Subject: 200 kg robot arm for our welding and handling cells

We build spot-welding and part-handling cells for truck and press plants and sell them through system integrators. We need our own six-axis robot arm on a floor pedestal, about 100 a year. It is a mid-priced product: cost matters, but a stopped line costs our customers more.

It must carry 200 kg at the tool flange, with the load's centre up to 150 mm ahead of the flange and 100 mm off its axis. The wrist centre has to reach at least 2,300 mm from the slewing axis. Our fixtures call for a shoulder axis 1.2 to 1.5 m above the floor. Slewing must cover at least 300°. With full load we need 80°/s on the three main axes and 115°/s on the three wrist axes.

The foot may take up 1,000 × 1,000 mm of concrete floor. Arm and pedestal together may weigh 1,750 kg. Tools fit ISO 9409-1-125-6-M10. Our cabinet has six 200 V servo drives, 24 V brake outputs and 10 kVA in all. Its leads end in two size 24B rectangular connectors and one 37-pole size 28 round one. Two 12 mm air lines at 6 bar must reach the elbow.

The cells are dusty, with some spray: IP54, 5 to 40 °C. After a control fault the slewing or shoulder axis may run to its end at full speed with full load. The arm must stop itself then; parts that give way may be replaced.

Wrists get knocked and cables wear. Our fitters must be able to change either on site without opening the other gearboxes.

## Design

**1. What the load asks of each axis**

The wrist sees the load at √(400² + 100²) = 412 mm from its centre, because the flange stands 250 mm ahead of it. That is 200 × 9.81 × 0.412 = 0.81 kNm, and about 0.85 kNm with the wrist's own weight. J1 to J6 count from the floor up. Each line gives motor torque × ratio × 0.85, the rating used, the holding torque and the motor speed:

- J1: 24 × 198 × 0.85 = 4.0 kNm; the reducer limits it to 3.1. No weight to hold. 100°/s at 3,300 rpm.
- J2: 24 × 266 × 0.85 = 5.4 kNm; rated 5.39, holds about 5.0 with the balancer of section 3. 90°/s at 3,990 rpm.
- J3: 24 × 240 × 0.85 = 4.9 kNm; rated 4.89, holds about 4.5. 95°/s at 3,800 rpm.
- J4 and J5: 9.5 × 135 × 0.85 = 1.09 kNm; rated 0.98 and 1.08, hold 0.85. 130°/s at 2,925 rpm.
- J6: 9.5 × 90 × 0.85 = 0.73 kNm; rated 0.56, holds 200 × 9.81 × 0.1 = 0.2. 200°/s at 3,000 rpm.

Two motor sizes cover all six axes: 4,000 rpm for J1 to J3, 5,000 rpm for the wrist. The J4 reducer's main bearing carries 200 × 9.81 × 0.757 m plus the wrist, about 1.7 kNm of tilt against 2.45 allowed.

**2. Keeping the motors off the wrist**

Links of 1,100 mm and √(230² + 1,225²) = 1,246 mm give the reach. I considered wrist motors at the wrist, which need no long shafts. Three of 10 kg, 1.2 m out, would put 350 Nm on J3 and use almost all of its spare 390. They sit on the elbow instead, with their middles within 300 mm of J3's axis.

The J3 motor also sits at the elbow. A parallelogram would bring it down to the turret, but adds two links with their bearings and restricts the arm's swing. The lower arm is a one-sided box beam, bolted to both reducers. This leaves its other side free for the motors.

**3. Springs at the shoulder**

Stretched out, load and arm put about 10.6 kNm on J2, twice its rating. A counterweight half a metre behind the axis would need 6,600 / (9.81 × 0.5) = 1,350 kg to take 6.6 kNm off. A gas cylinder is compact but needs its charge watched.

I use four nested steel springs in a can that swings between two ears of the turret. They pull a 200 mm crank on the lower arm. With the arm upright the pull runs almost through J2 and does next to nothing. At 80° forward it is about 33.5 kN on a 197 mm lever, or 6.6 kNm. The drive's worst place is then near 30° forward. The wires reach an estimated 750 to 850 MPa, so they are peened and preset.

**4. Cables through the slewing axis**

An outside cable loop would sweep the cell through 350°. J1 therefore has a hollow reducer, with its motor beside it on a 30:110 gear pair. Twelve leads and two air hoses rise through a 90 mm tube. A slack coil of about 1.2 m in the base takes the twist, 146° a metre.

A clamp on the turret turns the bundle, so the rubber seal in the tube's mouth doesn't have to. Seal and clamp inserts are slit from each hole to the rim, so leads go in from the side.

**5. Running into the ends**

- Slewing: a hanging pin meets a post in the base, both 42CrMo4 at 30 HRC. They taper, so they bend along their length. About 105 kN over 54 mm absorbs 5.7 kJ; the stretched, loaded arm and its drive bring an estimated 5.4, or about 5.7 with the load's centre at its limit.
- Shoulder, forward: a urethane block of 85 × 110 × 50 mm takes 3.3 kJ when squeezed to half, ending at about 265 kN. With the load's centre at its limit about 3.9 arrive, which squeeze it some 2 mm further, to 290 kN or more.
- Shoulder, back: the balancer leaves only 4.5° of overrun, too little for urethane. A slug of pure aluminium, 40 × 40 mm and 50 high, is crushed by 18 mm and replaced. It takes 4.2 kJ and ends at about 325 kN; a round one of 40 mm would take only 3.3, and up to 3.8 arrive.

The rear slug's bracket is a 60 mm web, cast to the shoulder's ring and foot and to the turret's left wall. Even without the wall, its root sees 325 kN × 0.103 m = 33.5 kNm, or 175 MPa, and 200 with the pull. Ductile iron yields at about 250; a 40 mm web would see 300.

The rear stop also sizes the foot. 325 kN × 0.236 m = 77 kNm, and with the forces at the shoulder about 80 kNm reaches the base bolts and 90 the floor; the front stop brings about 80. Each of the two far M20 base bolts sees 80 / (2 × 0.54) = 74 kN, against 170 kN of preload.

**6. Three shafts in one forearm**

Spur pairs of 36:60 teeth drive three concentric shafts of 65, 45 and 28 mm. All these gears run ahead of the reducers, where torque is low and tooth play is divided by 81 or 54. J6 has the longest train: a bevel pair, three spur gears and a second bevel pair.

The shafts are located at the elbow and slide in splines at the front. Over 35 K the 623 mm aluminium forearm outgrows the steel by about 0.23 mm; the ends have 2 mm. The same splines let the wrist slide off.

**7. Iron behind, aluminium ahead**

A kilogram at the wrist centre costs up to 23 Nm at J2. Forearm, wrist body and bending housing are therefore A356; base, turret, lower arm and elbow are ductile iron, which is stiff and damps well. The lower arm's 13 mm walls see only about 11 MPa of static bending, so stiffness and casting set them.

**8. How it is made at 100 a year**

- Large housings: sand castings, with cores for the hollows, 3 mm of stock and drafted walls. Metal dies wouldn't repay themselves.
- Pedestal: 559 × 12.5 mm tube, laser-cut 20 mm plates and gussets, welded; the top is faced afterwards.
- Gears: 16MnCr5, cut and case-hardened; spur flanks are ground, bevels lapped in pairs.
- Shafts, pins and sleeves: turned, with most bearing seats ground.
- Bought: motors with brakes and encoders, cycloidal reducers, bearings, seals, connectors, urethane buffer.

**9. Assembly and service**

- Bolt the base to the pedestal; fit the J1 reducer and centre gear; lower the turret over them.
- Add the J2 reducer and lower arm. Close the balancer in a press, hang it on its trunnions and pin it to the arm while jack screws hold its rod out.
- Fit the elbow, then the shafts as one pack from behind, then the forearm over them.
- Slide on the wrist body with its J4 reducer, and build the fork round it.
- Lay in the harness, grease each chamber, set the zeros with a gauge.
- Wrist exchange: twelve M10 screws free it with its J4 reducer. No cable passes the elbow.

**10. Check against the brief**

- 200 kg at the stated offset: not shown yet. On static torque J2 is at 93% of its rating and J3 at 92%, but on estimated masses; these must be worked out from the model, and the drives enlarged if either passes its rating. Tilt on the main bearings other than J4's is still to be checked.
- Reach: met, 300 + 1,100 cos 10° + 1,246 = 2,630 mm.
- Shoulder height: met, 650 + 680 = 1,330 mm.
- Slewing: met, 350°.
- Speeds with full load: to be tested. The motors turn fast enough for 90°/s or more on the main axes and 130°/s or more at the wrist. But lifting at 80°/s asks J2's motor for 5.0 × 1.4 / 0.85 = 8 kW for a moment, and J3's for 4.5 × 1.4 / 0.85 = 7 kW; each is rated at 5. Their torque curves at 3,550 and 3,200 rpm must allow it, or larger motors are needed.
- Foot: met, 900 × 900 mm.
- Mass: to be weighed. A similar arm's 1,270 kg and the pedestal's 290 kg would make 1,560 kg.
- Tool flange, connectors, 200 V, air lines: met, with six M10 on a 125 mm circle, two size 24B and one 37-pole size 28, 200 V motors with 24 V brakes, and two 12 mm hoses to the elbow.
- 10 kVA: to be tested. All motors at rating would draw over 21 kW, so it depends on the cycle. J2 and J3 lifting together at 80°/s already take 8 + 7 = 15 kW: the cabinet must store energy for such peaks, or the buyer be asked for a larger supply.
- IP54: to be tested; the electrical compartment and the grease chambers have seals, gaskets or sealant.
- 5 to 40 °C: growth is allowed for; cold starting to be tested.
- End stops: to be tested. With the load's centre at its limit the arm and its motor bring about 3.5 kJ to the shoulder's stops. While the rear slug is crushed, the arm's weight less the springs' pull adds about 3.9 kNm over 4.4°, or 0.3 kJ; the slug takes 4.2 kJ, a tenth above the sum. In front the weight adds about 4 kNm over 6°, or 0.4 kJ, which makes 3.9 against the 3.3 that the urethane block takes at half its height. Still to be checked is whether the block and its bracket bear the further squeeze, J1's main bearing the tilt of 75 to 80 kNm from the two stops, and J2's a force of up to about 300 kN; if not, softer stops or larger reducers are needed. Slewing pin, post and rear slug serve once. Pin and post take the 5.7 kJ that arrive with an estimated 13% of strain, and their steel bears 17. A drive still pushing at its peak would leave only 105 - 30 = 75 kN to stop the turret, which would then run on 76 mm and strain them to about 18%. At the rear slug it would add 13.5 kNm over 4.4°, or 1.0 kJ. Unless a switch is added that cuts the drive off first, the stops of both axes must be made stronger. J3 to J6 have no buffers and rely on the control.
- Wrist exchange: met; the J4 reducer's own grease is drained first.
- Cable exchange: no gearbox is opened; getting the last plug through the elbow's 62 mm hole is to be tested, and the hole widened if it jams.
- Life: not shown; fatigue of the springs and wear of gears and bearings must be worked out for the cells' cycle.
- Cost: not costed.

design.py (build123d, millimetres) builds the pieces and their assembly, and ends with product, the parts list, where each made piece names the folder of its shop programs. Its other words: bodies: what moves as one, the first standing still; joins: how the copies of a body hold; joints: a tree, each at 0 in the pose drawn; loops: pins that close a linkage; couples: gears, screws, belts and cables; springs: their two ends; cables: drawn only; order: each copy with the way it comes from, and how far; show: about six seconds of the product at work; stands: false if it is held, hung or bolted down; mounted: what a wall, door or bench holds; yearly: how many are made in a year; spec: the ratings, loads, sizes and flows of such a product; drives: what moves each axis; tools: tool points with their payload. Part 1 of 5:

FILE: design.py
"""Six-axis industrial robot arm for 200 kg, on a welded pedestal.

The robot faces +y. Each casting is a pattern less its cores, with the stock on.
"""
import math
from collections import namedtuple
from functools import cache

from build123d import *


# ---------------------------------------------------------------- axes and pose
PEDESTAL_H = 650
J2_OUT, J2_H = 300, 680  # shoulder, from the J1 axis and the base face
ARM_L = 1100
FOREARM_UP, FOREARM_L = 230, 1225  # forearm line above J3, wrist centre ahead of J3
FLANGE_L = 250
ARM_LEAN, FOREARM_DIP, WRIST_BEND = 8, 2, 90  # back from upright, down from level, up from straight
J1_RANGE, J4_RANGE, J5_RANGE, J6_RANGE = 175, 200, 125, 360
J2_FORWARD, J2_BACK = 80, 60  # from upright
J3_DOWN, J3_UP = 74, 100  # from square to the lower arm
J1_ZERO, J2_ZERO = 45, -10  # where the zero holes lie about these axes

# ---------------------------------------------------------------- shop sizes
STOCK, DRAFT, SPOT_DEPTH = 3, 1.5, 2  # on castings
SLIP, PRESS = 0.06, 0.03  # off a spigot, and on a pressed shaft
SEAT, SMALL_SEAT = 0.015, 0.01  # how tight a bearing's ring sits, over and under 20 mm
SLIDING_SEAT = 0.02  # the play of a bearing's ring that goes on without a press
DOWEL_FLOAT = 2  # a dowel's room along its slot
EDGE, LEAD_IN = 0.5, 1  # chamfers on cut edges, and at milled bores and cast rims
# Each tooth is thinned so much: 0.1 mm a mesh. After hardening, the gear shop grinds the spur flanks and laps the bevels in pairs
BACKLASH, SPLINE_PLAY = 0.05, 0.02
RUN_OUT = 15  # neck behind a spline, for the hob
PITCH = {3: 0.5, 4: 0.7, 5: 0.8, 6: 1, 8: 1.25, 10: 1.5, 12: 1.75, 16: 2, 20: 2.5}
TAP_DRILL = {3: 2.5, 4: 3.3, 5: 4.2, 6: 5, 8: 6.8, 10: 8.5, 12: 10.2, 16: 14, 20: 17.5}
CLEARANCE = {3: 3.4, 4: 4.5, 5: 5.5, 6: 6.6, 8: 9, 10: 11, 12: 13.5, 16: 17.5, 20: 22, 24: 25}
HEAD = {3: 5.5, 4: 7, 5: 8.5, 6: 10, 8: 13, 10: 16, 12: 18, 16: 24, 20: 30}
COUNTERBORE = {5: 10, 6: 11, 8: 14.5, 10: 17.5, 12: 20}
ADD, CUT, KEEP = Mode.ADD, Mode.SUBTRACT, Mode.INTERSECT

Holes = namedtuple("Holes", "plane at d depth tap sink cone ream fine", defaults=(0, None, 0, False, 0))
Round = namedtuple("Round", "outer inner grooves", defaults=((), ()))  # corners (diameter, z), z rising
Groove = namedtuple("Groove", "seat d z0 z1")  # cut from the diameter seat to d
Gear = namedtuple("Gear", "module teeth z0 z1 angle play", defaults=(20, BACKLASH))
Seal = namedtuple("Seal", "shaft d width")
Bevel = namedtuple("Bevel", "module teeth width")  # mitre gear, apex at the origin, teeth facing +z
Keyway = namedtuple("Keyway", "w to z0 z1")  # in a hub, toward +x
Keyseat = namedtuple("Keyseat", "w length floor z")  # in a shaft, toward +x
Slot = namedtuple("Slot", "plane w length depth")  # along the plane's y
Flats = namedtuple("Flats", "d across z0 z1")  # two, on a round of diameter d, toward +y and -y


# ---------------------------------------------------------------- planes and features
def up(x=0, y=0, z=0):
    return Plane((x, y, z), x_dir=(1, 0, 0), z_dir=(0, 0, 1))


def down(x=0, y=0, z=0):
    return Plane((x, y, z), x_dir=(1, 0, 0), z_dir=(0, 0, -1))


def right(x=0, y=0, z=0):
    return Plane((x, y, z), x_dir=(0, 1, 0), z_dir=(1, 0, 0))


def left(x=0, y=0, z=0):
    return Plane((x, y, z), x_dir=(0, -1, 0), z_dir=(-1, 0, 0))


def front(x=0, y=0, z=0):
    return Plane((x, y, z), x_dir=(-1, 0, 0), z_dir=(0, 1, 0))


def rear(x=0, y=0, z=0):
    return Plane((x, y, z), x_dir=(1, 0, 0), z_dir=(0, -1, 0))


def polar(r, angle):
    return r * math.cos(math.radians(angle)), r * math.sin(math.radians(angle))


def circle_of(count, d, start=0):
    return [polar(d / 2, start + 360 * k / count) for k in range(count)]


def corners_of(x, y):
    return [(x, y), (-x, y), (-x, -y), (x, -y)]


def outline(plane, corners):
    """A closed outline; a third number rounds that corner."""
    face = Face(Wire.make_polygon([c[:2] for c in corners]))
    for x, y, r in (c for c in corners if len(c) > 2):
        face = face.fillet_2d(r, [face.vertices().sort_by_distance((x, y, 0))[0]])
    return plane * (face if face.normal_at().Z > 0 else -face)


def panel(plane, x0, x1, y0, y1, r=0):
    return outline(plane, [(x, y, r) if r else (x, y) for x, y in ((x0, y0), (x1, y0), (x1, y1), (x0, y1))])


def belt(plane, wheels):
    """The outline of a belt round circles (x, y, r), listed anticlockwise."""
    runs = []
    for (x0, y0, r0), (x1, y1, r1) in zip(wheels, wheels[1:] + wheels[:1]):
        side = math.degrees(math.atan2(y1 - y0, x1 - x0) - math.acos((r0 - r1) / math.hypot(x1 - x0, y1 - y0)))
        runs.append((Vector(x0, y0) + Vector(polar(r0, side)), Vector(x1, y1) + Vector(polar(r1, side))))
    edges = []
    for (a, b), (c, _) in zip(runs, runs[1:] + runs[:1]):
        edges += [Edge.make_line(a, b), Edge.make_tangent_arc(b, b - a, c)]
    return plane * Face(Wire(edges))


def turned(corners, plane=Plane.XY, mode=ADD):
    """Revolves corners (diameter, z[, radius]) about the plane's z."""
    meridian = Plane(plane.origin, x_dir=plane.x_dir, z_dir=-plane.y_dir)
    revolve(outline(meridian, [(d / 2, *rest) for d, *rest in corners]), Axis(plane.origin, plane.z_dir), mode=mode)


def rod(d, z0, z1, plane=Plane.XY, mode=ADD, draft=0):
    """A cylinder along the plane's z; with draft it narrows from z0 to z1."""
    turned([(0, z0), (d, z0), (d - 2 * abs(z1 - z0) * math.tan(math.radians(draft)), z1), (0, z1)], plane, mode)


def face_off(plane, d):
    rod(d, 0, 3 * STOCK, plane, CUT)


def bore(plane, d, depth):
    """A seat with its lead-in."""
    turned([(0, 0), (d + 2 * LEAD_IN, 0), (d, -LEAD_IN), (d, -depth), (0, -depth)], plane, CUT)


def break_rim(plane, d):
    """Chamfers the edge round a faced boss."""
    turned([(d - 4 * LEAD_IN, LEAD_IN), (d + 2 * LEAD_IN, LEAD_IN), (d + 2 * LEAD_IN, -2 * LEAD_IN)], plane, CUT)


def break_mouth(plane, d):
    """Chamfers the edge of a cast pocket in a faced boss."""
    rod(d + 2 * LEAD_IN, 0, -2 * LEAD_IN, plane, CUT, 45)


def break_face(part, axis):
    """Chamfers the outline of the face that lies furthest along an axis."""
    chamfer(part.faces().sort_by(axis)[-1].outer_wire().edges(), EDGE)


def break_outline(plate):
    """Chamfers a plate's outline on both sides."""
    chamfer([edge for side in plate.faces().filter_by(Plane.XY) for edge in side.outer_wire().edges()], EDGE)


def stepped(z, *steps):
    """Corners of a stepped round from z upward: each step is (diameter, where it ends)."""
    corners = []
    for d, end in steps:
        corners += [(d, z), (d, end)]
        z = end
    return corners


def section(shape):
    """The half section of a Round, anticlockwise, with its square outside edges chamfered."""
    inner = list(shape.inner) or [(0, shape.outer[0][1]), (0, shape.outer[-1][1])]
    ring = [Vector(d / 2, z) for d, z in list(shape.outer) + inner[::-1]]
    corners = []
    for a, b, c in zip(ring[-1:] + ring, ring, ring[1:] + ring[:1]):
        u, v = b - a, c - b
        if b.X > 0 and u.normalized().cross(v.normalized()).Z > 0.99 and min(u.length, v.length) > 2.5 * EDGE:
            corners += [b - u.normalized() * EDGE, b + v.normalized() * EDGE]
        else:
            corners.append(b)
    return [(2 * p.X, p.Y) for p in corners]


def clear(plane, at, size, depth, sunk=0):
    """Clearance holes, counterbored so deep."""
    return Holes(plane, at, CLEARANCE[size], depth + 1, sink=(COUNTERBORE[size], sunk) if sunk else None)


def countersunk(plane, at, size, depth):
    return Holes(plane, at, CLEARANCE[size], depth + 1, cone=2.24 * size + 0.2)


def tapped(plane, at, size, depth):
    return Holes(plane, at, size, depth + 3 * PITCH[size], tap=depth)


def tapped_through(plane, at, size, wall):
    return tapped(plane, at, size, wall + 2 * PITCH[size])


def deburred(*groups):
    """The same holes, with a chamfer at their mouths."""
    return [h._replace(cone=h.d + 2 * EDGE) for h in groups]


def plug_holes(plane, at, wall):
    """M12x1.5, for grease plugs."""
    return Holes(plane, at, 12, wall + 9, tap=wall + 3.5 if wall < 30 else 18, fine=1.5)


def grease_way(plane, length, journal):
    """An M6 seat for a nipple, a hole along the pin, and one across its journal."""
    cross = Plane(plane.from_local_coords((0, journal / 2, -length)), z_dir=plane.y_dir)
    return [Holes(plane, [(0, 0)], 6, length + 3, tap=8), Holes(cross, [(0, 0)], 4, journal / 2)]


def zero_hole(axis, r, angle, z):
    """Each joint has one on both of its links. They lie side by side at the joint's zero, where they take the two pins of the setting gauge."""
    mouth, centre = axis.from_local_coords((*polar(r, angle), z)), axis.from_local_coords((0, 0, z))
    return reamed(Plane(mouth, x_dir=axis.z_dir, z_dir=mouth - centre), [(0, 0)], 6, 8)


def tap_drill(h):
    return h.d - h.fine if h.fine else TAP_DRILL[h.d]


def reamed(plane, at, d, depth):
    return Holes(plane, at, d, depth, ream=True)


def drill(*groups):
    tools = []
    for h in groups:
        core = tap_drill(h) if h.tap else h.d
        wide = h.sink[0] if h.sink else h.d
        mouth = [(h.cone, STOCK), (h.cone, 0), (wide, (wide - h.cone) / 2)] if h.cone else [(wide, STOCK)]
        if h.sink:
            mouth += [(wide, -h.sink[1]), (h.d, -h.sink[1])]
        thread = [(h.d, -h.tap), (core, -h.tap)] if h.tap else []
        corners = [(0, STOCK), *mouth, *thread, (core, -h.depth), (0, -h.depth - 0.3 * core)]
        tool = Solid.revolve(outline(Plane.XZ, [(d / 2, z) for d, z in corners]), 360, Axis.Z)
        tools += [place * tool for place in seats(h, sunk=False)]
    if tools:
        add(tools, mode=CUT)


def seats(holes, frame=Location(), lift=0, sunk=True):
    """Where the heads of the screws in these holes bear."""
    z = lift - (holes.sink[1] if holes.sink and sunk else 0)
    return [frame * holes.plane.location * Pos(x, y, z) for x, y in holes.at]


def gap_angle(gear, r):
    """Half of a tooth gap at this radius, in degrees."""
    pitch = gear.module * gear.teeth / 2
    base = pitch * math.cos(math.radians(gear.angle))
    involute = lambda r: math.sqrt(max(r * r / base**2 - 1, 0)) - math.acos(min(base / r, 1))
    return math.degrees(math.pi / (2 * gear.teeth) + gear.play / (2 * pitch) - involute(pitch) + involute(r))


def spur_teeth(gear):
    """Cuts involute teeth on a blank; the first tooth points to +x."""
    m, z = gear.module, gear.teeth
    base, root, tip = m * z / 2 * math.cos(math.radians(gear.angle)), m * (z / 2 - 1.25), m * (z / 2 + 1.1)
    start = max(base, root)
    flank = [(r, gap_angle(gear, r)) for r in (start, (start + tip) / 2, tip)]
    one, other = ([Vector(*polar(r, 180 / z + side * a), gear.z0) for r, a in flank] for side in (-1, 1))
    floor = [Vector(*polar(root, 180 / z + side * flank[0][1]), gear.z0) for side in (-1, 1)] if root < base else []
    path = [one[0], *floor, other[0]]
    gap = Face(Wire([Edge.make_three_point_arc(*one), Edge.make_three_point_arc(*other), Edge.make_three_point_arc(one[2], (*polar(tip, 180 / z), gear.z0), other[2]),
                     *(Edge.make_line(a, b) for a, b in zip(path, path[1:]))]))
    add([Solid.extrude(gap, (0, 0, gear.z1 - gear.z0)).rotate(Axis.Z, 360 * k / z) for k in range(z)], mode=CUT)


def tip_d(gear):
    return gear.module * (gear.teeth + 2)


def spline(module, teeth, z0, z1):
    """Involute spline, centred by its flanks."""
    return Gear(module, teeth, z0, z1, 25, SPLINE_PLAY)


def minor_d(gear):
    return gear.module * (gear.teeth - 2)


def spline_neck(gear, z0):
    return Groove(tip_d(gear), round(gear.module * (gear.teeth - 2.7), 1), z0, z0 + RUN_OUT)


def spline_mouth(gear):
    """The bore of a splined hub, with the cone that picks the shaft up."""
    return [(tip_d(gear) + 3, gear.z0), (minor_d(gear), gear.z0 + 4), (minor_d(gear), gear.z1)]


def spline_corners(gear):
    """The section of the broach."""
    radii = [gear.module * (gear.teeth / 2 + h) for h in (-1.05, 0, 1.15)]
    flank = [(r, 180 / gear.teeth - gap_angle(gear._replace(play=0), r)) for r in radii]
    return [polar(r, 360 * k / gear.teeth + side * a) for k in range(gear.teeth) for side in (-1, 1) for r, a in flank[::-side]]


def broach_spline(gear):
    extrude(outline(up(z=gear.z0), spline_corners(gear)), gear.z1 - gear.z0, mode=CUT)


def on_cone(bevel, height, toe=False):
    """(diameter, z) at so many modules above the pitch cone, on the back cone or at the toe."""
    r, h = bevel.module * bevel.teeth / 2, height * bevel.module / math.sqrt(2)
    k = 1 - bevel.width / (r * math.sqrt(2)) if toe else 1
    return round(2 * k * (r + h), 2), round(k * (h - r), 2)


def bevel_rim(bevel):
    """Back cone, face cone and toe of a bevel gear's blank."""
    return [on_cone(bevel, -1.9), on_cone(bevel, 0.8), on_cone(bevel, 0.8, True), on_cone(bevel, -1.9, True)]


def bevel_flank(bevel):
    """The middle of a tooth gap's round root, then its flank, on the back cone: (half width, height above the pitch cone)."""
    m, back = bevel.module, bevel.module * bevel.teeth / math.sqrt(2)
    base = back * math.cos(math.radians(20))
    involute = lambda r: math.sqrt(max(r * r / base**2 - 1, 0)) - math.acos(min(base / r, 1))
    angle = lambda r: (math.pi * m / 2 + BACKLASH) / (2 * back) - involute(back) + involute(r)
    return [(0, -m), *((r * math.sin(angle(r)), r * math.cos(angle(r)) - back) for r in (back - 0.78 * m, back, back + 1.1 * m))]


def bevel_teeth(bevel):
    """Cuts straight stub teeth that run to the apex; the first tooth points to +x."""
    r = bevel.module * bevel.teeth / 2
    heel = Plane((r, 0, -r), x_dir=(0, 1, 0), z_dir=(1, 0, -1))
    ends = []
    for k in (0.9 - bevel.width / (r * math.sqrt(2)), 1.04):
        (root, *one), (_, *other) = ([heel.from_local_coords((side * w, h)) * k for w, h in bevel_flank(bevel)] for side in (-1, 1))
        ends.append(Wire([Edge.make_three_point_arc(one[0], root, other[0]), Edge.make_three_point_arc(*other),
                          Edge.make_line(other[2], one[2]), Edge.make_three_point_arc(*one[::-1])]))
    gap = Solid.make_loft(ends, ruled=True)
    add([gap.rotate(Axis.Z, 360 * (k + 0.5) / bevel.teeth) for k in range(bevel.teeth)], mode=CUT)


def broach(way):
    extrude(panel(up(z=way.z0), 0, way.to, -way.w / 2, way.w / 2), way.z1 - way.z0, mode=CUT)


def key_outline(plane, w, length):
    return belt(plane, [(0, (w - length) / 2, w / 2), (0, (length - w) / 2, w / 2)])


def keyseat(seat):
    extrude(key_outline(right(seat.floor, 0, seat.z), seat.w, seat.length), seat.w, mode=CUT)


def second_dowel_slot(plane, places, d, depth):
    """Of a piece's two dowels the first stands in a reamed hole, and the second in a slot that points at it."""
    first, second = (plane.from_local_coords(p) for p in places)
    return Slot(Plane(second, x_dir=(first - second).cross(plane.z_dir), z_dir=plane.z_dir), d + SLIP / 2, d + DOWEL_FLOAT, depth)


def mill_slots(*slots):
    for slot in slots:
        extrude(key_outline(slot.plane, slot.w, slot.length), -slot.depth, mode=CUT)


def mill_flats(flats):
    for side in (-1, 1):
        extrude(panel(up(z=flats.z0), -flats.d, flats.d, side * flats.across / 2, side * flats.d), flats.z1 - flats.z0, mode=CUT)


def groove(g, plane=Plane.XY):
    clear_of = g.seat + math.copysign(1, g.seat - g.d)
    turned([(g.d, g.z0), (clear_of, g.z0), (clear_of, g.z1), (g.d, g.z1)], plane, CUT)


def lathe(shape):
    """Adds a Round, with its grooves."""
    turned(section(shape))
    for g in shape.grooves:
        groove(g)


def make_round(shape, *holes, flats=None):
    """A turned piece with its holes."""
    with BuildPart() as part:
        lathe(shape)
        if flats:
            mill_flats(flats)
        drill(*holes)
    return part.part


def make_plate(face, thickness, *holes, broken=False):
    """A flat piece with its holes, and with square or broken edges."""
    with BuildPart() as part:
        extrude(face, thickness)
        if broken:
            break_outline(part)
        drill(*holes)
    return part.part


def disc(d, hole=0):
    return Face(Wire.make_circle(d / 2), [Wire.make_circle(hole / 2)] if hole else [])


# ================================================================ bought units
Motor = namedtuple("Motor", "size flange body brake cap_d cap spigot spigot_l shaft shaft_l key circle screw socket ring")
MAIN_MOTOR = Motor(176, 18, 178, 246, 106, 280, 114.3, 3, 35, 79, 10, 200, 12, 140, 122)
WRIST_MOTOR = Motor(130, 12, 140, 204, 84, 236, 110, 6, 22, 55, 6, 145, 8, 85, 113)
MOTOR_CORD = 2  # O-ring in the flange face
Plug = namedtuple("Plug", "thread nut reach length gland")
POWER_PLUG, ENCODER_PLUG = Plug(28, 38, 36, 62, 26), Plug(16, 22, 22, 40, 16)
SOCKET_L, SHIELD_L = 12, 22  # the seam of a motor's front shield lies so far behind its flange


def motor_screws(m):
    return circle_of(4, m.circle, 45)


def motor_socket(m):
    return rear(0, -m.size / 2, -m.socket)


def encoder_socket(m):
    return rear(0, 6 - m.size / 2, 22 - m.brake)


def motor_outline(m, z, size, corner):
    h = size / 2
    return outline(up(z=z), [(h, corner - h), (h, h - corner), (h - corner, h), (corner - h, h), (-h, h - corner), (-h, corner - h), (corner - h, -h), (h - corner, -h)])


@cache
def make_stator(m):
    """Servo motor frame and winding; the flange face is at z = 0."""
    with BuildPart() as part:
        extrude(motor_outline(m, -m.body, m.size, m.size * 0.16), m.body - m.flange)
        for x, y in motor_screws(m):
            rod(HEAD[m.screw] + 10, -m.body, -m.flange, up(x, y), CUT)
        extrude(motor_outline(m, -m.flange, m.size, m.size * 0.06), m.flange)
        extrude(motor_outline(m, -m.flange - SHIELD_L, m.size + 2, m.size * 0.16) - motor_outline(m, -m.flange - SHIELD_L, m.size - 2, m.size * 0.16), 1.5, mode=CUT)
        turned([(0, 0), (m.spigot - SLIP, 0), (m.spigot - SLIP, m.spigot_l - EDGE), (m.spigot - 1, m.spigot_l), (0, m.spigot_l)])
        turned([(m.ring, 0), (m.ring, -0.8 * MOTOR_CORD), (m.ring + 2.7 * MOTOR_CORD, -0.8 * MOTOR_CORD), (m.ring + 2.7 * MOTOR_CORD, 0)], mode=CUT)
        rod(POWER_PLUG.thread, 0, SOCKET_L, motor_socket(m))
        turned([(0, -m.body), *stepped(-m.body, (m.shaft + 0.1, 20 - m.body), (m.size / 2 + 1, -30), (m.shaft + 0.1, m.spigot_l)), (0, m.spigot_l)], mode=CUT)
        drill(clear(down(z=-m.flange), motor_screws(m), m.screw, m.flange))
    return part.part


@cache
def make_rotor(m):
    """Shaft with its key, magnets, brake disc and code disc."""
    with BuildPart() as part:
        turned(section(Round(stepped(10 - m.cap, (m.cap_d - 30, 12 - m.cap), (12, 4 - m.brake), (m.shaft, -m.body - 30), (m.size * 0.6, -m.body - 22),
                                     (m.shaft, 20.05 - m.body), (m.size / 2, -30.05), (m.shaft, m.shaft_l)))))
        extrude(key_outline(right(0, 0, m.shaft_l * 0.6), m.key, m.shaft_l * 0.7), m.shaft / 2 + 2.5)
    return part.part


@cache
def make_brake(m):
    """Spring-applied brake behind the winding, with the encoder's socket."""
    with BuildPart() as part:
        extrude(motor_outline(m, -m.body - 14, m.size, m.size * 0.31), 14)
        turned([(0, -m.brake), (m.size - 12, -m.brake, 8), (m.size - 12, -m.body - 14), (0, -m.body - 14)])
        for x, y in circle_of(4, m.size - 26, 45):
            rod(20, 4 - m.brake, -m.body - 14, up(x, y))
        for x, y in circle_of(4, (m.cap_d + m.size) / 2 - 14, 45):  # the heads of its screws
            turned([(0, 0), (7, 0), (7, 4), (3.5, 4), (3.5, 1.5), (0, 1.5)], down(x, y, -m.brake))
        extrude(panel(encoder_socket(m).offset(-14), -16, 16, -16, 16, 3), 14)
        rod(ENCODER_PLUG.thread, 0, SOCKET_L, encoder_socket(m))
        turned([(0, -m.brake), *stepped(-m.brake, (m.shaft + 1, -m.body - 30.3), (m.size * 0.6 + 2, -m.body - 21.7), (m.shaft + 1, -m.body)), (0, -m.body)], mode=CUT)
    return part.part


@cache
def make_encoder(m):
    """Absolute encoder under its round cap."""
    with BuildPart() as part:
        turned([(0, -m.cap), (m.cap_d - 6, -m.cap, 7), (m.cap_d, -m.brake), (13, -m.brake), (13, 12.5 - m.cap), (m.cap_d - 26, 12.5 - m.cap), (m.cap_d - 26, 6 - m.cap), (0, 6 - m.cap)])
    return part.part


@cache
def make_plug(p):
    """Keyed right-angle plug with a coupling nut; its cable leaves toward +y."""
    with BuildPart() as part:
        turned([(p.thread, 2), (p.nut, 2), (p.nut, 18), (p.nut - 6, 18), (p.nut - 6, p.reach + p.nut / 2 - 3, p.nut / 4), (0, p.reach + p.nut / 2 - 3), (0, SOCKET_L), (p.thread, SOCKET_L)])
        turned([(0, 0), *stepped(0, (p.gland + 2, p.length - 20), (p.gland + 5, p.length - 10), (p.gland - 4, p.length)), (0, p.length)], front(z=p.reach))
    return part.part


# Cycloidal reducers with their main bearings and lip seals: z = 0 is the case's mounting face, and its spigot points to -z.
Reducer = namedtuple("Reducer", "spigot depth flange thick carrier back nose core screws circle size sunk ratio")
J1_REDUCER = Reducer(380, 38, 440, 52, 356, -44, 74, 160, 16, 410, 12, 13, 54)
J2_REDUCER = Reducer(344, 40, 395, 30, 290, -42, 60, 60, 16, 370, 12, 0, 266)
J3_REDUCER = Reducer(280, 35, 325, 25, 250, -37, 65, 60, 16, 303, 12, 0, 240)
J4_REDUCER = Reducer(204, 30, 250, 50, 180, -34, 56, 84, 12, 228, 10, 11, 81)
J5_REDUCER = Reducer(204, 40, 246, 34, 168, -46, 34, 40, 12, 227, 8, 9, 81)
J6_REDUCER = Reducer(128, 12, 164, 38, 116, -10, 44, 36, 8, 146, 8, 9, 54)
REDUCER_CORD, RING_Z, RING_GROOVE = 2.5, -6, 3.4
J1_PORT_Z, J1_LOWER_RING = -21, -33  # grease enters J1 at its foot, between two O-rings
J1_CASE_PORT = Holes(left(-J1_REDUCER.spigot / 2, 0, J1_PORT_Z), [(0, 0)], 8, 14)


def case_screws(r):
    return circle_of(r.screws, r.circle, 180 / r.screws)


def case_holes(r):
    return clear(up(z=r.thick), case_screws(r), r.size, r.thick, r.sunk)


def ring_bore(r):
    """The floor of the O-ring's groove in the spigot."""
    return r.spigot - 1.6 * REDUCER_CORD


def make_case(r, *holes, rings=(RING_Z,)):
    """Pin ring and outer races."""
    return make_round(Round(stepped(-r.depth, (r.spigot - SLIP, 0), (r.flange, r.thick)),
                            stepped(-r.depth, (r.carrier + 0.1, 4), (r.carrier + 8.1, 16), (r.carrier + 0.1, r.thick)),
                            [Groove(r.spigot, ring_bore(r), z - RING_GROOVE / 2, z + RING_GROOVE / 2) for z in rings]), case_holes(r), *holes)


def make_carrier(r, hollow, *holes, pilot=()):
    """Output carrier with its cranks, discs and main bearings; the input runs in its middle."""
    spigot = [(r.carrier - SLIP, r.nose)] if r.nose > r.thick else []
    outer = [*pilot, *stepped(r.back, (r.carrier, 4.05), (r.carrier + 8, 15.95), (r.carrier, r.thick), *spigot)]
    hollow = hollow or (r.core + 0.1,) * 2
    inner = stepped(outer[0][1], (hollow[0], 4), (r.core + 8.1, 16), (hollow[1], r.nose))
    return make_round(Round(outer, inner), *holes)


def input_steps(r, z0, z1):
    return stepped(z0, (r.core, 4.05), (r.core + 8, 15.95), (r.core, z1))


def make_input_gear(r, motor_face):
    """The reducer's input gear, bored for the shaft of a main motor."""
    z0, z1 = 10 - motor_face, MAIN_MOTOR.shaft_l + 2 - motor_face
    with BuildPart() as part:
        turned(section(Round(input_steps(r, z0, r.thick + 10), [*stepped(z0, (MAIN_MOTOR.shaft, z1)), (0, z1), (0, r.thick + 10)])))
        broach(Keyway(MAIN_MOTOR.key, MAIN_MOTOR.shaft / 2 + 3.3, z0, z1))
    return part.part


def make_input_stub(r, d, key, z0, z1):
    """The reducer's input shaft, with a keyed end from z0 to z1 for a bevel gear."""
    with BuildPart() as part:
        turned(section(Round([*stepped(z0, (d + PRESS, z1)), *input_steps(r, z1, r.thick - 6)])))
        extrude(key_outline(right(0, 0, (z0 + z1) / 2), key, z1 - z0 - 4), d / 2 + 2)
    return part.part


Bearing = namedtuple("Bearing", "name d outside width ball", defaults=(0,))
# One ring of each is tight (k5, N6); the other has a push fit (J6, h5), drawn size on size. The tight ring takes up half of the C3 clearance.
# Sizes that have both rings tight somewhere are C4. The centre and pivot bearings meet their second piece blind, so that ring has a sliding seat,
# and the balls in its deep groove hold it.
B6002, B6003 = Bearing("ball bearing 6002-2RS C3 15x32x9", 15, 32, 9), Bearing("ball bearing 6003-2RS C4 17x35x10", 17, 35, 10)
B6010, B6012 = Bearing("ball bearing 6010-2RS C3 50x80x16", 50, 80, 16), Bearing("ball bearing 6012-2RS C3 60x95x18", 60, 95, 18)
B6201, B6818 = Bearing("ball bearing 6201-2RS C4 12x32x10", 12, 32, 10), Bearing("ball bearing 6818-2RS C4 90x115x13", 90, 115, 13, 7)
B6824, B6908 = Bearing("ball bearing 6824 C3 120x150x16", 120, 150, 16, 9), Bearing("ball bearing 6908-2RS C3 40x62x12", 40, 62, 12)
B6915 = Bearing("ball bearing 6915-2RS C3 75x105x16", 75, 105, 16)
EYE_BEARING = Bearing("sealed full-complement roller bearing SL04 5008-PP C3 40x68x38, greased through its inner ring", 40, 68, 38)
HK4520 = Bearing("sealed drawn-cup needle bearing HK4520-2RS 45x52x20", 45, 52, 20)


def race_d(b):
    return b.d + 0.32 * (b.outside - b.d)


def ball_track(b, play=0):
    return Solid.make_torus((b.d + b.outside) / 4, b.ball / 2 + play, up(z=b.width / 2))


@cache
def make_inner_ring(b):
    with BuildPart() as part:
        lathe(Round(stepped(0, (race_d(b), b.width)), stepped(0, (b.d, b.width))))
        if b.ball:
            add(ball_track(b, SLIP), mode=CUT)
    return part.part


@cache
def make_outer_ring(b):
    """With its balls and seals."""
    rim = b.outside - 0.25 * (b.outside - b.d)
    with BuildPart() as part:
        lathe(Round(stepped(0, (b.outside, b.width)), stepped(0, (rim, 0.3), (race_d(b) + 0.06, b.width - 0.3), (rim, b.width))))
        if b.ball:
            add(ball_track(b))
    return part.part


@cache
def make_screw(size, length, head="cap"):
    """Socket screw: cap (ISO 4762), button (ISO 7380), countersunk (ISO 10642) or set (ISO 4026)."""
    top = {"cap": [(size, 0), (HEAD[size], 0), (HEAD[size], 0.9 * size), (0.9 * HEAD[size], size)],
           "button": [(size, 0), (1.75 * size, 0), (1.75 * size, 0.1 * size), (1.4 * size, 0.35 * size), (0.75 * size, 0.55 * size)],
           "countersunk": [(size, -0.62 * size), (2.24 * size, 0)], "set": [(size, 0)]}[head]
    with BuildPart() as part:
        turned([(0, -length), (size - 1.2, -length), (size, 0.6 - length), *top, (0, top[-1][1])])
        extrude(outline(up(z=top[-1][1]), circle_of(6, size * {"cap": 0.92, "set": 0.58}.get(head, 0.68))), -0.45 * size, mode=CUT)
    return part.part


@cache
def make_dowel(d, length):
    with BuildPart() as part:
        turned([(0, 0), (0.8 * d, 0), (d, 0.1 * d), (d, length - 0.1 * d), (0.8 * d, length), (0, length)])
    return part.part


def make_needle_cup(b):
    """With its needles and seals; the free cup is larger than its bore, which rounds it."""
    return make_round(Round(stepped(0, (b.outside + 0.05, b.width)), stepped(0, (b.d + SLIP, b.width))))


def make_seal(seal):
    """Open toward z = 0. Its lip is drawn free, so that it presses on the shaft. The thin ones turn with their bores, and are drawn with their oversize."""
    shaft, d, w = seal
    wall, back, lip, over = (3, 3, 1, 0) if w > 5 else (2, 1.5, 0.6, 0.08)
    return make_round(Round(stepped(0, (d + over, w)), [(d - wall, 0), (d - wall, w - back), (shaft + wall, w - back), (shaft + wall, 1), (shaft - lip, 1), (shaft - lip, w)]))


def make_end_cap(d, w):
    return make_round(Round(stepped(0, (d, w)), stepped(0, (d - 4, w - 1.5), (0, w))))


def clip_t(slot):
    """The thickness of the circlip for this groove."""
    width = slot.z1 - slot.z0
    return round(width - (0.15 if width > 2 else 0.1), 1)


def make_circlip(slot):
    """Without its lugs."""
    edge = slot.seat + 2 * (slot.seat - slot.d)
    return make_plate(disc(max(edge, slot.d), min(edge, slot.d)) - panel(Plane.XY, 0, slot.seat, -4, 4), clip_t(slot))


NUT_H = 18


def make_nut():
    """ISO 4032 M20."""
    return make_plate(outline(Plane.XY, circle_of(6, 34.6)) - disc(20), NUT_H)


Dog = namedtuple("Dog", "size length d point")  # set screw ISO 4028, and its dog point
DOG_M6, DOG_M8 = Dog(6, 10, 4, 3), Dog(8, 16, 5.5, 4)


def dog_hole(plane, dog, depth):
    """Takes the dog point; it is spotted through the tapped hole, once the two pieces are together."""
    return Holes(plane, [(0, 0)], dog.d + 0.1, depth)


@cache
def make_dog_screw(dog):
    with BuildPart() as part:
        turned([(0, -dog.length), *stepped(-dog.length, (dog.d, dog.point - dog.length), (dog.size, 0)), (0, 0)])
        extrude(outline(Plane.XY, circle_of(6, 0.58 * dog.size)), -dog.size / 2, mode=CUT)
    return part.part


NIPPLE_THREAD = 5.5


def make_nipple():
    """DIN 71412 A, M6."""
    with BuildPart() as part:
        turned([(0, -NIPPLE_THREAD), (6, -NIPPLE_THREAD), (6, 4), (4.5, 5.5), (6.5, 7.5), (4.5, 10), (0, 10)])
        extrude(outline(Plane.XY, circle_of(6, 8.1)), 3)
    return part.part


@cache
def make_washer(hole, d, thickness):
    return make_plate(disc(d, hole), thickness)


@cache
def make_key(seat, height):
    """Parallel key, DIN 6885, standing on the floor of its seat."""
    return make_plate(key_outline(Plane.XY, seat.w, seat.length), height)


@cache
def make_o_ring(d, cord):
    with BuildPart() as part:
        Torus((d + cord) / 2, cord / 2)
    return part.part


def make_eye_bolt():
    """DIN 580 M16: each lifts 500 kg at 45 degrees."""
    with BuildPart() as part:
        turned([(0, -27), (15, -27), (16, -26.5), (16, 0), (35, 0), (35, 5), (21, 13), (0, 13)])
        with Locations(rear(z=30.5)):
            Torus(24.5, 7)
    return part.part


def make_grease_plug():
    """Screw plug DIN 908, M12x1.5."""
    with BuildPart() as part:
        turned([(0, -12), (11, -12), (12, -11.5), (12, 0), (17, 0), (17, 3), (0, 3)])
        extrude(outline(up(z=3), circle_of(6, 7)), -7, mode=CUT)
    return part.part


Clamp = namedtuple("Clamp", "bore out")  # out: from the wall to the bundle's middle
HARNESS_CLAMP, BASE_CLAMP, CLAMP_STUD, CLAMP_W = Clamp(54, 37), Clamp(76, 58), 12, 20


@cache
def make_clamp(clamp):
    """Hinged pipe clamp on an M8 stud, drawn shut by the screw in its ears; the bundle runs along x."""
    ring, ear = right(0, 0, clamp.out), up(0, clamp.bore / 2, clamp.out - 3)
    with BuildPart() as part:
        turned([(0, -CLAMP_STUD), (7, -CLAMP_STUD), (8, 0.5 - CLAMP_STUD), (8, 0), (0, 0)])
        extrude(outline(Plane.XY, circle_of(6, 15)), clamp.out)
        rod(clamp.bore + 4, -CLAMP_W / 2, CLAMP_W / 2, ring)
        extrude(panel(ear, -8, 8, -4, 15, 3), 6)
        turned([(0, -6), *stepped(-6, (6, 6), (10, 10)), (0, 10)], up(0, clamp.bore / 2 + 9, clamp.out - 3))
        rod(clamp.bore, -CLAMP_W / 2, CLAMP_W / 2, ring, CUT)
    return part.part


# J2's stops: sizes, and their middles across the robot and along the arm.
# At full speed, either way, the loaded arm stretched out brings 2.75 kJ, and the motor's rotor 0.55.
# The front buffer, of urethane 95 Shore A, takes these 3.3 kJ when squeezed to half, with 265 kN at the end; the springs are then 12 mm short of solid.
# With the load's centre at its limit 3.9 kJ arrive in front, the arm's weight included, and squeeze it some 2 mm further, to 290 kN or more.
# Behind, the balancer leaves the arm only 4.5 degrees, too few for urethane. The rear buffer is a slug of pure aluminium that is upset by 18 mm
# at 175 to 325 kN, takes 4.2 kJ, and is then replaced. With the load's centre at its limit 3.5 kJ arrive there, and the arm's weight adds 0.3.
# The drive's peak torque presses it with 38 MPa, a third of its yield; it is faced to suit the cast seat.
Buffer = namedtuple("Buffer", "w length h x along")
FRONT_BUFFER, REAR_BUFFER = Buffer(85, 110, 50, 90.5, 238), Buffer(40, 40, 50, 62, 236)
BUFFER_SCREWS, BUFFER_BACK = {FRONT_BUFFER: [(-28, 0), (28, 0)], REAR_BUFFER: [(0, 0)]}, 5


def buffer_holes(b):
    return clear(up(z=b.h), BUFFER_SCREWS[b], 6, b.h, b.h - BUFFER_BACK)


def make_buffer(b):
    """Cast on a steel back, on which its screws bear."""
    return make_plate(panel(Plane.XY, -b.w / 2, b.w / 2, -b.length / 2, b.length / 2, 5), b.h, buffer_holes(b))


def make_rear_buffer():
    """Sawn from square bar, which gives it a third more metal than a round on the same seat."""
    b = REAR_BUFFER
    return make_plate(panel(Plane.XY, -b.w / 2, b.w / 2, -b.length / 2, b.length / 2), b.h, buffer_holes(b), broken=True)


# ================================================================ pedestal
PLATE_T = 20
COLUMN_D, COLUMN_WALL = 559, 12.5
COLUMN_L = PEDESTAL_H - 2 * PLATE_T
FOOT_W, ANCHOR_AT = 900, (390, 250)
TOP_W, TOP_L = 630, 620
GUSSET_L, GUSSET_H = 268, 354
GUSSET_SLOPE = [(GUSSET_L, 15), (10, GUSSET_H)]
BASE_BOLTS, BASE_DOWELS, BASE_DOWEL = corners_of(252, 228), [(190, 270), (-190, -270)], 12
# The bolts go through, with nuts below: each is drawn to 170 kN
BASE_WASHER = (21, 37, 4)
TOP_PLATE_HOLES = [clear(up(z=PLATE_T), BASE_BOLTS, 20, PLATE_T), reamed(up(z=PLATE_T), BASE_DOWELS, BASE_DOWEL, PLATE_T + 2)]
FOOT_HOLES = clear(up(z=PLATE_T), corners_of(*ANCHOR_AT) + corners_of(*ANCHOR_AT[::-1]), 24, PLATE_T)._replace(cone=CLEARANCE[24] + 2 * EDGE)  # M24 floor anchors


def foot_plate_face():
    return (panel(Plane.XY, -FOOT_W / 2, FOOT_W / 2, -FOOT_W / 2, FOOT_W / 2, 30) - disc(460)).face()


def make_foot_plate():
    return make_plate(foot_plate_face(), PLATE_T, FOOT_HOLES, broken=True)


def make_column():
    return make_plate(disc(COLUMN_D, COLUMN_D - 2 * COLUMN_WALL), COLUMN_L)


def top_plate_face():
    return (panel(Plane.XY, -TOP_W / 2, TOP_W / 2, -TOP_L / 2, TOP_L / 2, 5) - disc(240)).face()


def make_top_plate():
    return make_plate(top_plate_face(), PLATE_T, *TOP_PLATE_HOLES, broken=True)


def gusset_face():
    """Its heel is cropped to clear the column's weld."""
    return outline(Plane.XY, [(20, 0), (GUSSET_L, 0), *GUSSET_SLOPE, (0, GUSSET_H), (0, 20)])


def make_gusset():
    with BuildPart() as part:
        extrude(gusset_face(), PLATE_T)
        chamfer(part.edges().sort_by(SortBy.LENGTH)[-2:], EDGE)
    return part.part


# ================================================================ base: z = 0 is the base face
BASE_W, BASE_L, BASE_T, RELIEF = 576, 644, 32, 6
FOOT_PAD = (150, BASE_W / 2 - 1, 185, BASE_L / 2 - 1)
BLOCK_L, BLOCK_H, BASE_WALL = 356, 185, 16
NECK_D, NECK_H = 434, 238
NOSE_W = 330
BOX_W, BOX_FRONT, BOX_BACK, BOX_H, BOX_RIM, BOX_WALL = 410, -305, -420, 198, 219, 24
EYE_BOLTS = corners_of(252, 290)
SPOT_D, SPOT_H = 39, BASE_T - 2
STOP_R, STOP_ANGLE = 260, 112  # of the J1 stop pin; the base's post stands opposite
# The post's socket is the floor of a drained well, which leaves it room to bend either way: width and length at the floor, and at the top.
POST = up(*polar(STOP_R, STOP_ANGLE + 180)).rotated((0, 0, STOP_ANGLE + 180))
POST_D, POST_SEAT, POST_SPOT, POST_LOCK_Z = 50, 70, 58, 44
WELL, WELL_WALL = ((60, 86), (68, 126)), 13
WELL_OUTSIDE = WELL[1][0] + 2 * WELL_WALL
SHEET_T, PANEL_T = 3, 5
FOAM_T, GASKET_T = 5, 3  # gaskets as cut, and as squeezed down to their spacers
PANEL_SPACER, LID_SPACER = (6.4, 10), (5.3, 8)
PANEL_SCREWS, PANEL_Z = corners_of(191, 76), 108
LID_W, LID_L, LID_Y, LID_T, LID_SCREWS = 330, 100, -362, 2, corners_of(153, 42) + corners_of(51, 42)
PAD_L, PAD_W, PAD_T, PAD_SCREWS = 110, 34, 5, [(0, -38), (0, 38)]
PAD_HOLES = countersunk(up(z=PAD_T), PAD_SCREWS, 6, PAD_T)
BASE_PADS = [side(s * (BASE_W / 2 - (97 - RELIEF) * math.tan(math.radians(DRAFT))), y, 97).rotated((0, -s * DRAFT, 0))
             for s, side in ((-1, left), (1, right)) for y in (-146, 146)]
BASE_BOLT_HOLES = clear(up(z=SPOT_H), BASE_BOLTS, 20, SPOT_H)
BASE_EYE_HOLES = tapped_through(up(z=SPOT_H), EYE_BOLTS, 16, SPOT_H)
FLOOR_H, BASE_CLAMP_AT, EARTH_AT = RELIEF + BASE_WALL, (-50, -245), (30, LID_Y)
FLOOR_COVER_D, FLOOR_SCREWS = 452, circle_of(12, 430, 15)
PORT_BOSS_X = -230
BASE_PLUG = plug_holes(left(PORT_BOSS_X + 0.8, 0, NECK_H + J1_PORT_Z), [(0, 0)], -PORT_BOSS_X - J1_REDUCER.spigot / 2)  # J1's grease inlet and drain
BASE_PINS = [(x, -y) for x, y in BASE_DOWELS]
BASE_SLOT = second_dowel_slot(down(), BASE_PINS, BASE_DOWEL, 16)
BASE_HOLES = [BASE_BOLT_HOLES, BASE_EYE_HOLES, BASE_PLUG, zero_hole(up(), NECK_D / 2 + 0.4, J1_ZERO, NECK_H - 20), tapped(down(z=RELIEF), FLOOR_SCREWS, 5, 10),
              reamed(down(), BASE_PINS[:1], BASE_DOWEL, 18),
              tapped(up(z=NECK_H), case_screws(J1_REDUCER), 12, 25),
              tapped(rear(0, BOX_BACK, PANEL_Z), PANEL_SCREWS, 6, 14),
              tapped_through(up(0, LID_Y, BOX_H), LID_SCREWS, 5, BASE_WALL),
              tapped_through(down(z=RELIEF), [(x, -y) for x, y in (BASE_CLAMP_AT, EARTH_AT)], 8, BASE_WALL),
              tapped_through(Plane(POST.location * right(WELL_OUTSIDE / 2, 0, POST_LOCK_Z).location), [(0, 0)], 8, (WELL_OUTSIDE - POST_D) / 2),
              Holes(Plane(POST.location * down(z=RELIEF).location), [(0, 36)], 8, POST_SEAT),
              tapped(left(-BOX_W / 2 - 2, -386, 70), [(0, 0)], 6, 12),  # for the cell's earth strap
              *(tapped_through(pad, PAD_SCREWS, 6, BASE_WALL + 3) for pad in BASE_PADS)]


@cache
def base_pattern():
    """Parted at the underside; all walls lean in from there."""
    parting = up(z=RELIEF)
    with BuildPart() as part:
        extrude(panel(parting, -BASE_W / 2, BASE_W / 2, -BASE_L / 2, BASE_L / 2, 10), BASE_T - RELIEF, taper=DRAFT)
        extrude(panel(parting, -BASE_W / 2, BASE_W / 2, -BLOCK_L / 2, BLOCK_L / 2, 12), BLOCK_H - RELIEF, taper=DRAFT)
        extrude(panel(parting, -NOSE_W / 2, NOSE_W / 2, BOX_FRONT - 20, 0), BLOCK_H - RELIEF, taper=DRAFT)
        rod(NECK_D + 8, RELIEF, NECK_H + STOCK, draft=1)
        extrude(panel(parting, -BOX_W / 2 - 3, BOX_W / 2 + 3, BOX_BACK - 20, BOX_FRONT, 10), BOX_RIM - RELIEF, taper=1)
        extrude(panel(up(z=BOX_H), 18 - BOX_W / 2, BOX_W / 2 - 18, BOX_BACK - 30, BOX_FRONT + 10), BOX_RIM - BOX_H + 1, taper=-3, mode=CUT)
        extrude(panel(rear(y=BOX_BACK), -BOX_W, BOX_W, -10, 2 * BOX_H), 40, mode=CUT)
        extrude(key_outline(POST.offset(RELIEF), *(size + 2 * WELL_WALL + 8 for size in WELL[1])), BLOCK_H - RELIEF, taper=DRAFT)
        loft([key_outline(POST.offset(z), *sizes) for z, sizes in zip((POST_SEAT + STOCK, BLOCK_H), WELL)], ruled=True, mode=CUT)
        extrude(panel(up(z=BLOCK_H - 2), PORT_BOSS_X, 10 - NECK_D / 2, -15, 15, 5), 48, taper=DRAFT)
        x0, x1, y0, y1 = FOOT_PAD
        for sx, sy in corners_of(1, 1):
            extrude(panel(parting, sx * x0, sx * x1, sy * y0, sy * y1, 10), -RELIEF - STOCK, taper=3)
    return part.part


def lid_window(plane):
    return panel(plane, 30 - LID_W / 2, LID_W / 2 - 30, 16 - LID_L / 2, LID_L / 2 - 16, 10)


@cache
def base_core():
    """Room for the reducer and the harness, shut by the floor cover, the reducer, the lid and the panel."""
    inside, top = BASE_W / 2 - BASE_WALL, BLOCK_H - BASE_WALL
    with BuildPart() as part:
        turned([(0, RELIEF), (NECK_D - 28, RELIEF), (NECK_D - 34, 150, 20), (J1_REDUCER.spigot - 2 * STOCK, 185, 20), (J1_REDUCER.spigot - 2 * STOCK, NECK_H + STOCK), (0, NECK_H + STOCK)])
        extrude(panel(up(z=FLOOR_H), -inside, inside, BASE_WALL - BLOCK_L / 2, BLOCK_L / 2 - BASE_WALL, 14), top - FLOOR_H, taper=DRAFT)
        extrude(panel(rear(y=-100), BASE_WALL + 3 - NOSE_W / 2, NOSE_W / 2 - BASE_WALL - 3, RELIEF + BASE_WALL, top, 14), -100 - BOX_FRONT + BASE_WALL + 8)
        extrude(panel(rear(y=BOX_FRONT - BASE_WALL - 4), BOX_WALL - BOX_W / 2, BOX_W / 2 - BOX_WALL, RELIEF + BASE_WALL, BOX_H - BASE_WALL, 14), BOX_FRONT - BOX_BACK - BASE_WALL - 4)
        extrude(lid_window(up(0, LID_Y, BOX_H)), -BASE_WALL - 1)
        loft([key_outline(POST.offset(z), WELL_OUTSIDE, length + 2 * WELL_WALL) for z, (_, length) in zip((RELIEF, BLOCK_H), WELL)], ruled=True, mode=CUT)
    return part.part


def make_base():
    with BuildPart() as part:
        add(base_pattern())
        add(base_core(), mode=CUT)
        face_off(down(), 2 * BASE_L)
        chamfer(part.edges().group_by(Axis.Z)[0], EDGE)
        face_off(up(z=NECK_H), NECK_D + 20)
        bore(up(z=NECK_H), J1_REDUCER.spigot, J1_REDUCER.depth + 2)
        for x, y in BASE_BOLTS + EYE_BOLTS:
            face_off(up(x, y, SPOT_H), SPOT_D)
        rod(POST_D, 0, POST_SEAT, POST, CUT)
        face_off(POST.offset(POST_SEAT), POST_SPOT)
        mill_slots(BASE_SLOT)
        drill(*BASE_HOLES)
    return part.part


FLOOR_COVER_HOLES = clear(up(z=LID_T), FLOOR_SCREWS, 5, LID_T)


def make_floor_cover():
    """Laid in face sealant."""
    return make_plate(disc(FLOOR_COVER_D), LID_T, FLOOR_COVER_HOLES)


@cache
def make_bracket_pad():
    """Bare steel seat for a fork-lift or valve bracket."""
    return make_plate(panel(Plane.XY, -PAD_W / 2, PAD_W / 2, -PAD_L / 2, PAD_L / 2, 3), PAD_T, PAD_HOLES)


# The connector panel: two size 24B rectangular housings, one size 28 round shell and two air inlets.
PANEL_H = 208
HOUSINGS, HOUSING_SCREWS = [(-118, -8), (-40, -8)], corners_of(16, 65)
SHELL_AT, SHELL_SCREWS = (85, 36), corners_of(19.8, 19.8)
AIR_INLETS = [(70, -40), (120, -40)]
PANEL_HOLES = clear(up(z=PANEL_T), PANEL_SCREWS, 6, PANEL_T)
PANEL_THREADS = [tapped_through(up(z=PANEL_T), [(x + u, y + v) for x, y in HOUSINGS for u, v in HOUSING_SCREWS], 4, PANEL_T),
                 tapped_through(up(z=PANEL_T), [(SHELL_AT[0] + u, SHELL_AT[1] + v) for u, v in SHELL_SCREWS], 4, PANEL_T)]
LID_HOLES = clear(up(z=LID_T), LID_SCREWS, 5, LID_T)
BOARD_W, BOARD_L, BOARD_T, BOARD_SCREWS, STANDOFF_L = 120, 60, 1.6, corners_of(55, 25), 8
BOARD_PLUG, BOARD_CELLS, CELL_PEGS = (50, 0), [(6, 12), (6, -12)], [(-2.75, -6), (-49.2, 6)]  # pegs of a Keystone 2460 holder
HOOD_L, GLAND_L = 104, 36


def panel_outline():
    w, h = BOX_W / 2, PANEL_H / 2
    return outline(up(y=PANEL_H / 2 + RELIEF + 5 - PANEL_Z), [(-w, -h, 4), (w, -h, 4), (w, h, 3), (w - 20, h, 3), (w - 20, h - 16, 3), (20 - w, h - 16, 3), (20 - w, h, 3), (-w, h, 3)])


def make_connector_panel():
    with BuildPart() as part:
        extrude(panel_outline(), PANEL_T)
        break_outline(part)
        for x, y in HOUSINGS:
            extrude(panel(up(x, y), -17.5, 17.5, -56, 56, 3), PANEL_T, mode=CUT)
        rod(45, 0, PANEL_T, up(*SHELL_AT), CUT)
        for x, y in AIR_INLETS:
            rod(20.5, 0, PANEL_T, up(x, y), CUT)
        drill(PANEL_HOLES, *PANEL_THREADS)
    return part.part


def make_panel_gasket():
    face = panel(Plane.XY, -BOX_W / 2 + 2, BOX_W / 2 - 2, RELIEF + 5 - PANEL_Z, BOX_H - PANEL_Z, 4)
    window = panel(Plane.XY, BOX_WALL - BOX_W / 2, BOX_W / 2 - BOX_WALL, RELIEF + BASE_WALL - PANEL_Z, BOX_H - BASE_WALL - PANEL_Z, 14)
    return make_plate(face - window, FOAM_T, Holes(up(z=FOAM_T), PANEL_SCREWS, PANEL_SPACER[1], FOAM_T + 1))


def lid_outline():
    return panel(Plane.XY, -LID_W / 2, LID_W / 2, -LID_L / 2, LID_L / 2, 6)


def make_lid_gasket():
    return make_plate(lid_outline() - lid_window(Plane.XY), FOAM_T, Holes(up(z=FOAM_T), LID_SCREWS, LID_SPACER[1], FOAM_T + 1))


def make_earth_lug():
    """Ring lug M8 on a bared spot of the floor."""
    with BuildPart() as part:
        extrude(belt(Plane.XY, [(0, 0, 7.5), (-14, 0, 4)]) - disc(8.4), 1.5)
        rod(8, 12, 26, left(z=4.2))
    return part.part


STAND_OFF_HOLES = Holes(up(z=LID_T), BOARD_SCREWS, 4.2, LID_T + 1)


def make_box_lid():
    """Carries the battery board on clinched stand-offs."""
    with BuildPart() as part:
        extrude(lid_outline(), LID_T)
        break_face(part, Axis.Z)
        drill(LID_HOLES, STAND_OFF_HOLES)
    return part.part

def make_battery_board():
    """Keeps the six absolute encoders counting while the cabinet is off."""
    pegs = [(x + u, y + v) for x, y in BOARD_CELLS for u, v in CELL_PEGS]
    return make_plate(panel(Plane.XY, -BOARD_W / 2, BOARD_W / 2, -BOARD_L / 2, BOARD_L / 2), BOARD_T,
                      Holes(up(z=BOARD_T), BOARD_SCREWS, 3.2, BOARD_T + 1), Holes(up(z=BOARD_T), pegs, 2.65, BOARD_T + 1))


def make_standoff():
    return make_plate(disc(4.2, 3), STANDOFF_L)


@cache
def make_bulkhead_housing():
    """With its insert and two locking levers."""
    with BuildPart() as part:
        extrude(panel(Plane.XY, -21.5, 21.5, -70, 70, 4), 4)
        extrude(panel(Plane.XY, -21.5, 21.5, -60, 60, 4), 28)
        extrude(panel(up(z=-20), -16.5, 16.5, -52, 52, 3), 20)
        for side in (-1, 1):
            extrude(panel(up(z=16), -25, 25, side * 42, side * 60.5, 2), 12)
        drill(clear(up(z=4), HOUSING_SCREWS, 4, 4))
    return part.part


@cache
def make_hood():
    with BuildPart() as part:
        extrude(outline(right(-21.5), [(-60, 28), (60, 28), (60, HOOD_L - 22, 8), (28, HOOD_L, 8), (-28, HOOD_L, 8), (-60, HOOD_L - 22, 8)]), 43)
        fillet(part.edges().group_by(Axis.X)[0].filter_by(lambda e: e.center().Z > 29) + part.edges().group_by(Axis.X)[-1].filter_by(lambda e: e.center().Z > 29), 4)
    return part.part


@cache
def make_gland():
    with BuildPart() as part:
        extrude(outline(up(z=HOOD_L), circle_of(6, 49, 30)), 8)
        turned([(0, HOOD_L + 8), (42, HOOD_L + 8), (42, HOOD_L + GLAND_L, 9), (0, HOOD_L + GLAND_L)])
    return part.part


ROUND_PLUG_L, BOOT_R, BOOT_ANGLE = 86, 75, 50


def make_boot(d):
    """The black sleeve that leads a cable out of its connector, and down."""
    with BuildPart() as part:
        revolve(disc(d), Axis((0, -BOOT_R, 0), (1, 0, 0)), BOOT_ANGLE)
    return part.part


def make_round_socket():
    with BuildPart() as part:
        extrude(panel(Plane.XY, -25.4, 25.4, -25.4, 25.4, 4), 3)
        rod(44, -16, 14)
        drill(clear(up(z=3), SHELL_SCREWS, 4, 3))
    return part.part


def make_round_plug():
    return make_round(Round(stepped(14, (48, 36), (40, 66), (44, 76), (30, ROUND_PLUG_L))))


@cache
def make_air_inlet():
    """Bulkhead push-in union for 12 mm hose, M20x1."""
    with BuildPart() as part:
        rod(20, -22, 20)
        extrude(outline(Plane.XY, circle_of(6, 27)), 5)
        rod(12, -22, 20, mode=CUT)
    return part.part


@cache
def make_air_nut():
    return make_plate(outline(Plane.XY, circle_of(6, 27)) - disc(20), 5)


# ================================================================ J1 and the turret: z from the base face
SKIRT_D, SKIRT_Z, SKIRT_TOP, DRUM_D, DECK_H = 564, 297, 320, 490, 386
TURRET_FACE = SKIRT_Z - 3
CARRIER_TOP = NECK_H + J1_REDUCER.nose
CENTRE_GEAR, J1_PINION = Gear(2.5, 110, 7, 32), Gear(2.5, 30, 133, 163)
J1_MOTOR_ANGLE, J1_MOTOR_H = 194, 495
J1_MOTOR_AT = polar(CENTRE_GEAR.module * (CENTRE_GEAR.teeth + J1_PINION.teeth) / 2, J1_MOTOR_ANGLE)
J1_PINION_TOP, J1_INPUT_TOP, CHAMBER_TOP = 485, 322, 358
MOTOR_SEAT_W, MOTOR_SEAT_T = 184, 20
GUARD_D, GUARD_BORE = 100, 90
GUARD_SEAL, CENTRE_RELIEF = Seal(GUARD_D, 120, 8), 143  # the shoulder touches the centre bearing's outer ring only
CENTRE_SEAT = B6824.outside + SLIDING_SEAT  # H7: the turret is lowered over the outer ring, on which the pinion's load stands still
PINION_BEARING_Z, WELL_FLOOR = 380, 319
TURRET_BOLT_R, TURRET_SPOT, TURRET_WASHER = 159, (26, 2), (17, 25, 3)
MAIN_DOWEL, WRIST_DOWEL = (12, 24), (6, 16)  # one clocks each link on its pilot
TURRET_BOLTS, TURRET_DOWEL = [polar(TURRET_BOLT_R, a) for a in (44, 22, 0, -22, -44, -66, -101, -114, 134, 151)], polar(TURRET_BOLT_R, 90)
HOOD_R, HOOD_X, J2_FACE, J2_WALL, J2_CHAMBER = 228, -85, 85, 26, 320
BALANCER_X, PIVOT_Y, PIVOT_H, EAR_T, EAR_R, EAR_GAP = 190, -282, 671, 40, 78, 320
EAR_LEFT, EAR_RIGHT = BALANCER_X - EAR_GAP / 2 - EAR_T, BALANCER_X + EAR_GAP / 2 + EAR_T
# EAR_T and EAR_GAP hold at the bosses, which are faced on both sides
EAR_WALL, EAR_BOSS, EAR_SPOT = EAR_T - 5, 80, 88
TRUNNION_D, TRUNNION_HEAD, TRUNNION_SCREWS = 60, 108, circle_of(4, 84, 45)
EARS = [left(EAR_LEFT, PIVOT_Y, PIVOT_H), right(EAR_RIGHT, PIVOT_Y, PIVOT_H)]
SHOULDER_LEFT, SHOULDER_RIGHT = left(0, J2_OUT, J2_H), right(J2_FACE, J2_OUT, J2_H)
BRACKET_AT, BRACKET_SCREWS, BAND_ANGLES = (-92, -186), [(-16, 0), (16, 0)], (211, 272)
FRONT_WEB, REAR_WEB, SEAT_T = (50, 106), (EAR_LEFT + EAR_WALL - 1, J2_FACE - 1), 36  # the buffers' brackets: each is a web between these x, the front one under a seat so thick
FRONT_LAND, REAR_LAND, OVERRUN = 149, -99, 0.5  # the lower arm's faces that meet the buffers, so many degrees past its range


def buffer_seat(b, lean, land):
    arm = Pos(0, J2_OUT, J2_H) * Rot(-lean, 0, 0)
    return Plane(arm * (rear if land > 0 else front)(b.x, land + math.copysign(b.h, land), b.along).location)


def dowel_hole(plane, dowel):
    return reamed(plane, [(0, 0)], dowel[0], dowel[1] / 2 + 1)


def dowel_slot(plane, dowel):
    """Takes a dowel's free end. It points at the joint's axis, so the pilot alone centres the link and the dowel only clocks it."""
    return Slot(plane, dowel[0] + SLIP, dowel[0] + 2 * DOWEL_FLOAT, dowel[1] / 2 + 1)


BUFFERS = {FRONT_BUFFER: buffer_seat(FRONT_BUFFER, J2_FORWARD + OVERRUN, FRONT_LAND), REAR_BUFFER: buffer_seat(REAR_BUFFER, -J2_BACK - OVERRUN, REAR_LAND)}
TURRET_BOLT_HOLES = clear(up(z=DECK_H), TURRET_BOLTS, 16, DECK_H - CARRIER_TOP)._replace(sink=TURRET_SPOT)
STOP_AT, STOP_PIN_D, STOP_TIP_D, STOP_PIN_L, STOP_SOCKET = polar(STOP_R, STOP_ANGLE), 40, 24, 107, 70
STOP_SEAT = down(*STOP_AT, SKIRT_Z)
STOP_SCREW_HOLE = clear(up(*STOP_AT, DECK_H), [(0, 0)], 8, DECK_H - SKIRT_Z - STOP_SOCKET)
TURRET_PLUGS = [plug_holes(up(z=DECK_H), [(100, -60), (-52, -108)], DECK_H - CHAMBER_TOP), plug_holes(SHOULDER_LEFT, [(0, -132), (0, 132)], J2_WALL)]  # outlets of J1; inlet and outlet of J2
DOG_HOLES = tapped_through(down(z=SKIRT_Z), [polar(265, -a) for a in (12, 50, 135, 245)], 10, SKIRT_TOP - SKIRT_Z)  # for dogs that limit J1
EAR_KNEES = Vector(315, 0, 382), Vector(EAR_RIGHT, 0, 535)  # the outer face of the arm that carries the right ear
EAR_ROOT_X, EAR_FRONT, EAR_BACK = 205, -20, -DRUM_D / 2 - 4  # that arm is wide and thickens toward the deck, so the trunnions stay in line under the springs' pull
# The harness clamps stand on spot faces
TURRET_CLAMPS, CLAMP_SPOT, CLAMP_BOSS = [Plane((EAR_LEFT + SPOT_DEPTH, -268, 580), x_dir=(0, 1, 2), z_dir=(-1, 0, 0)), right(349, -150, 442)], 26, 22
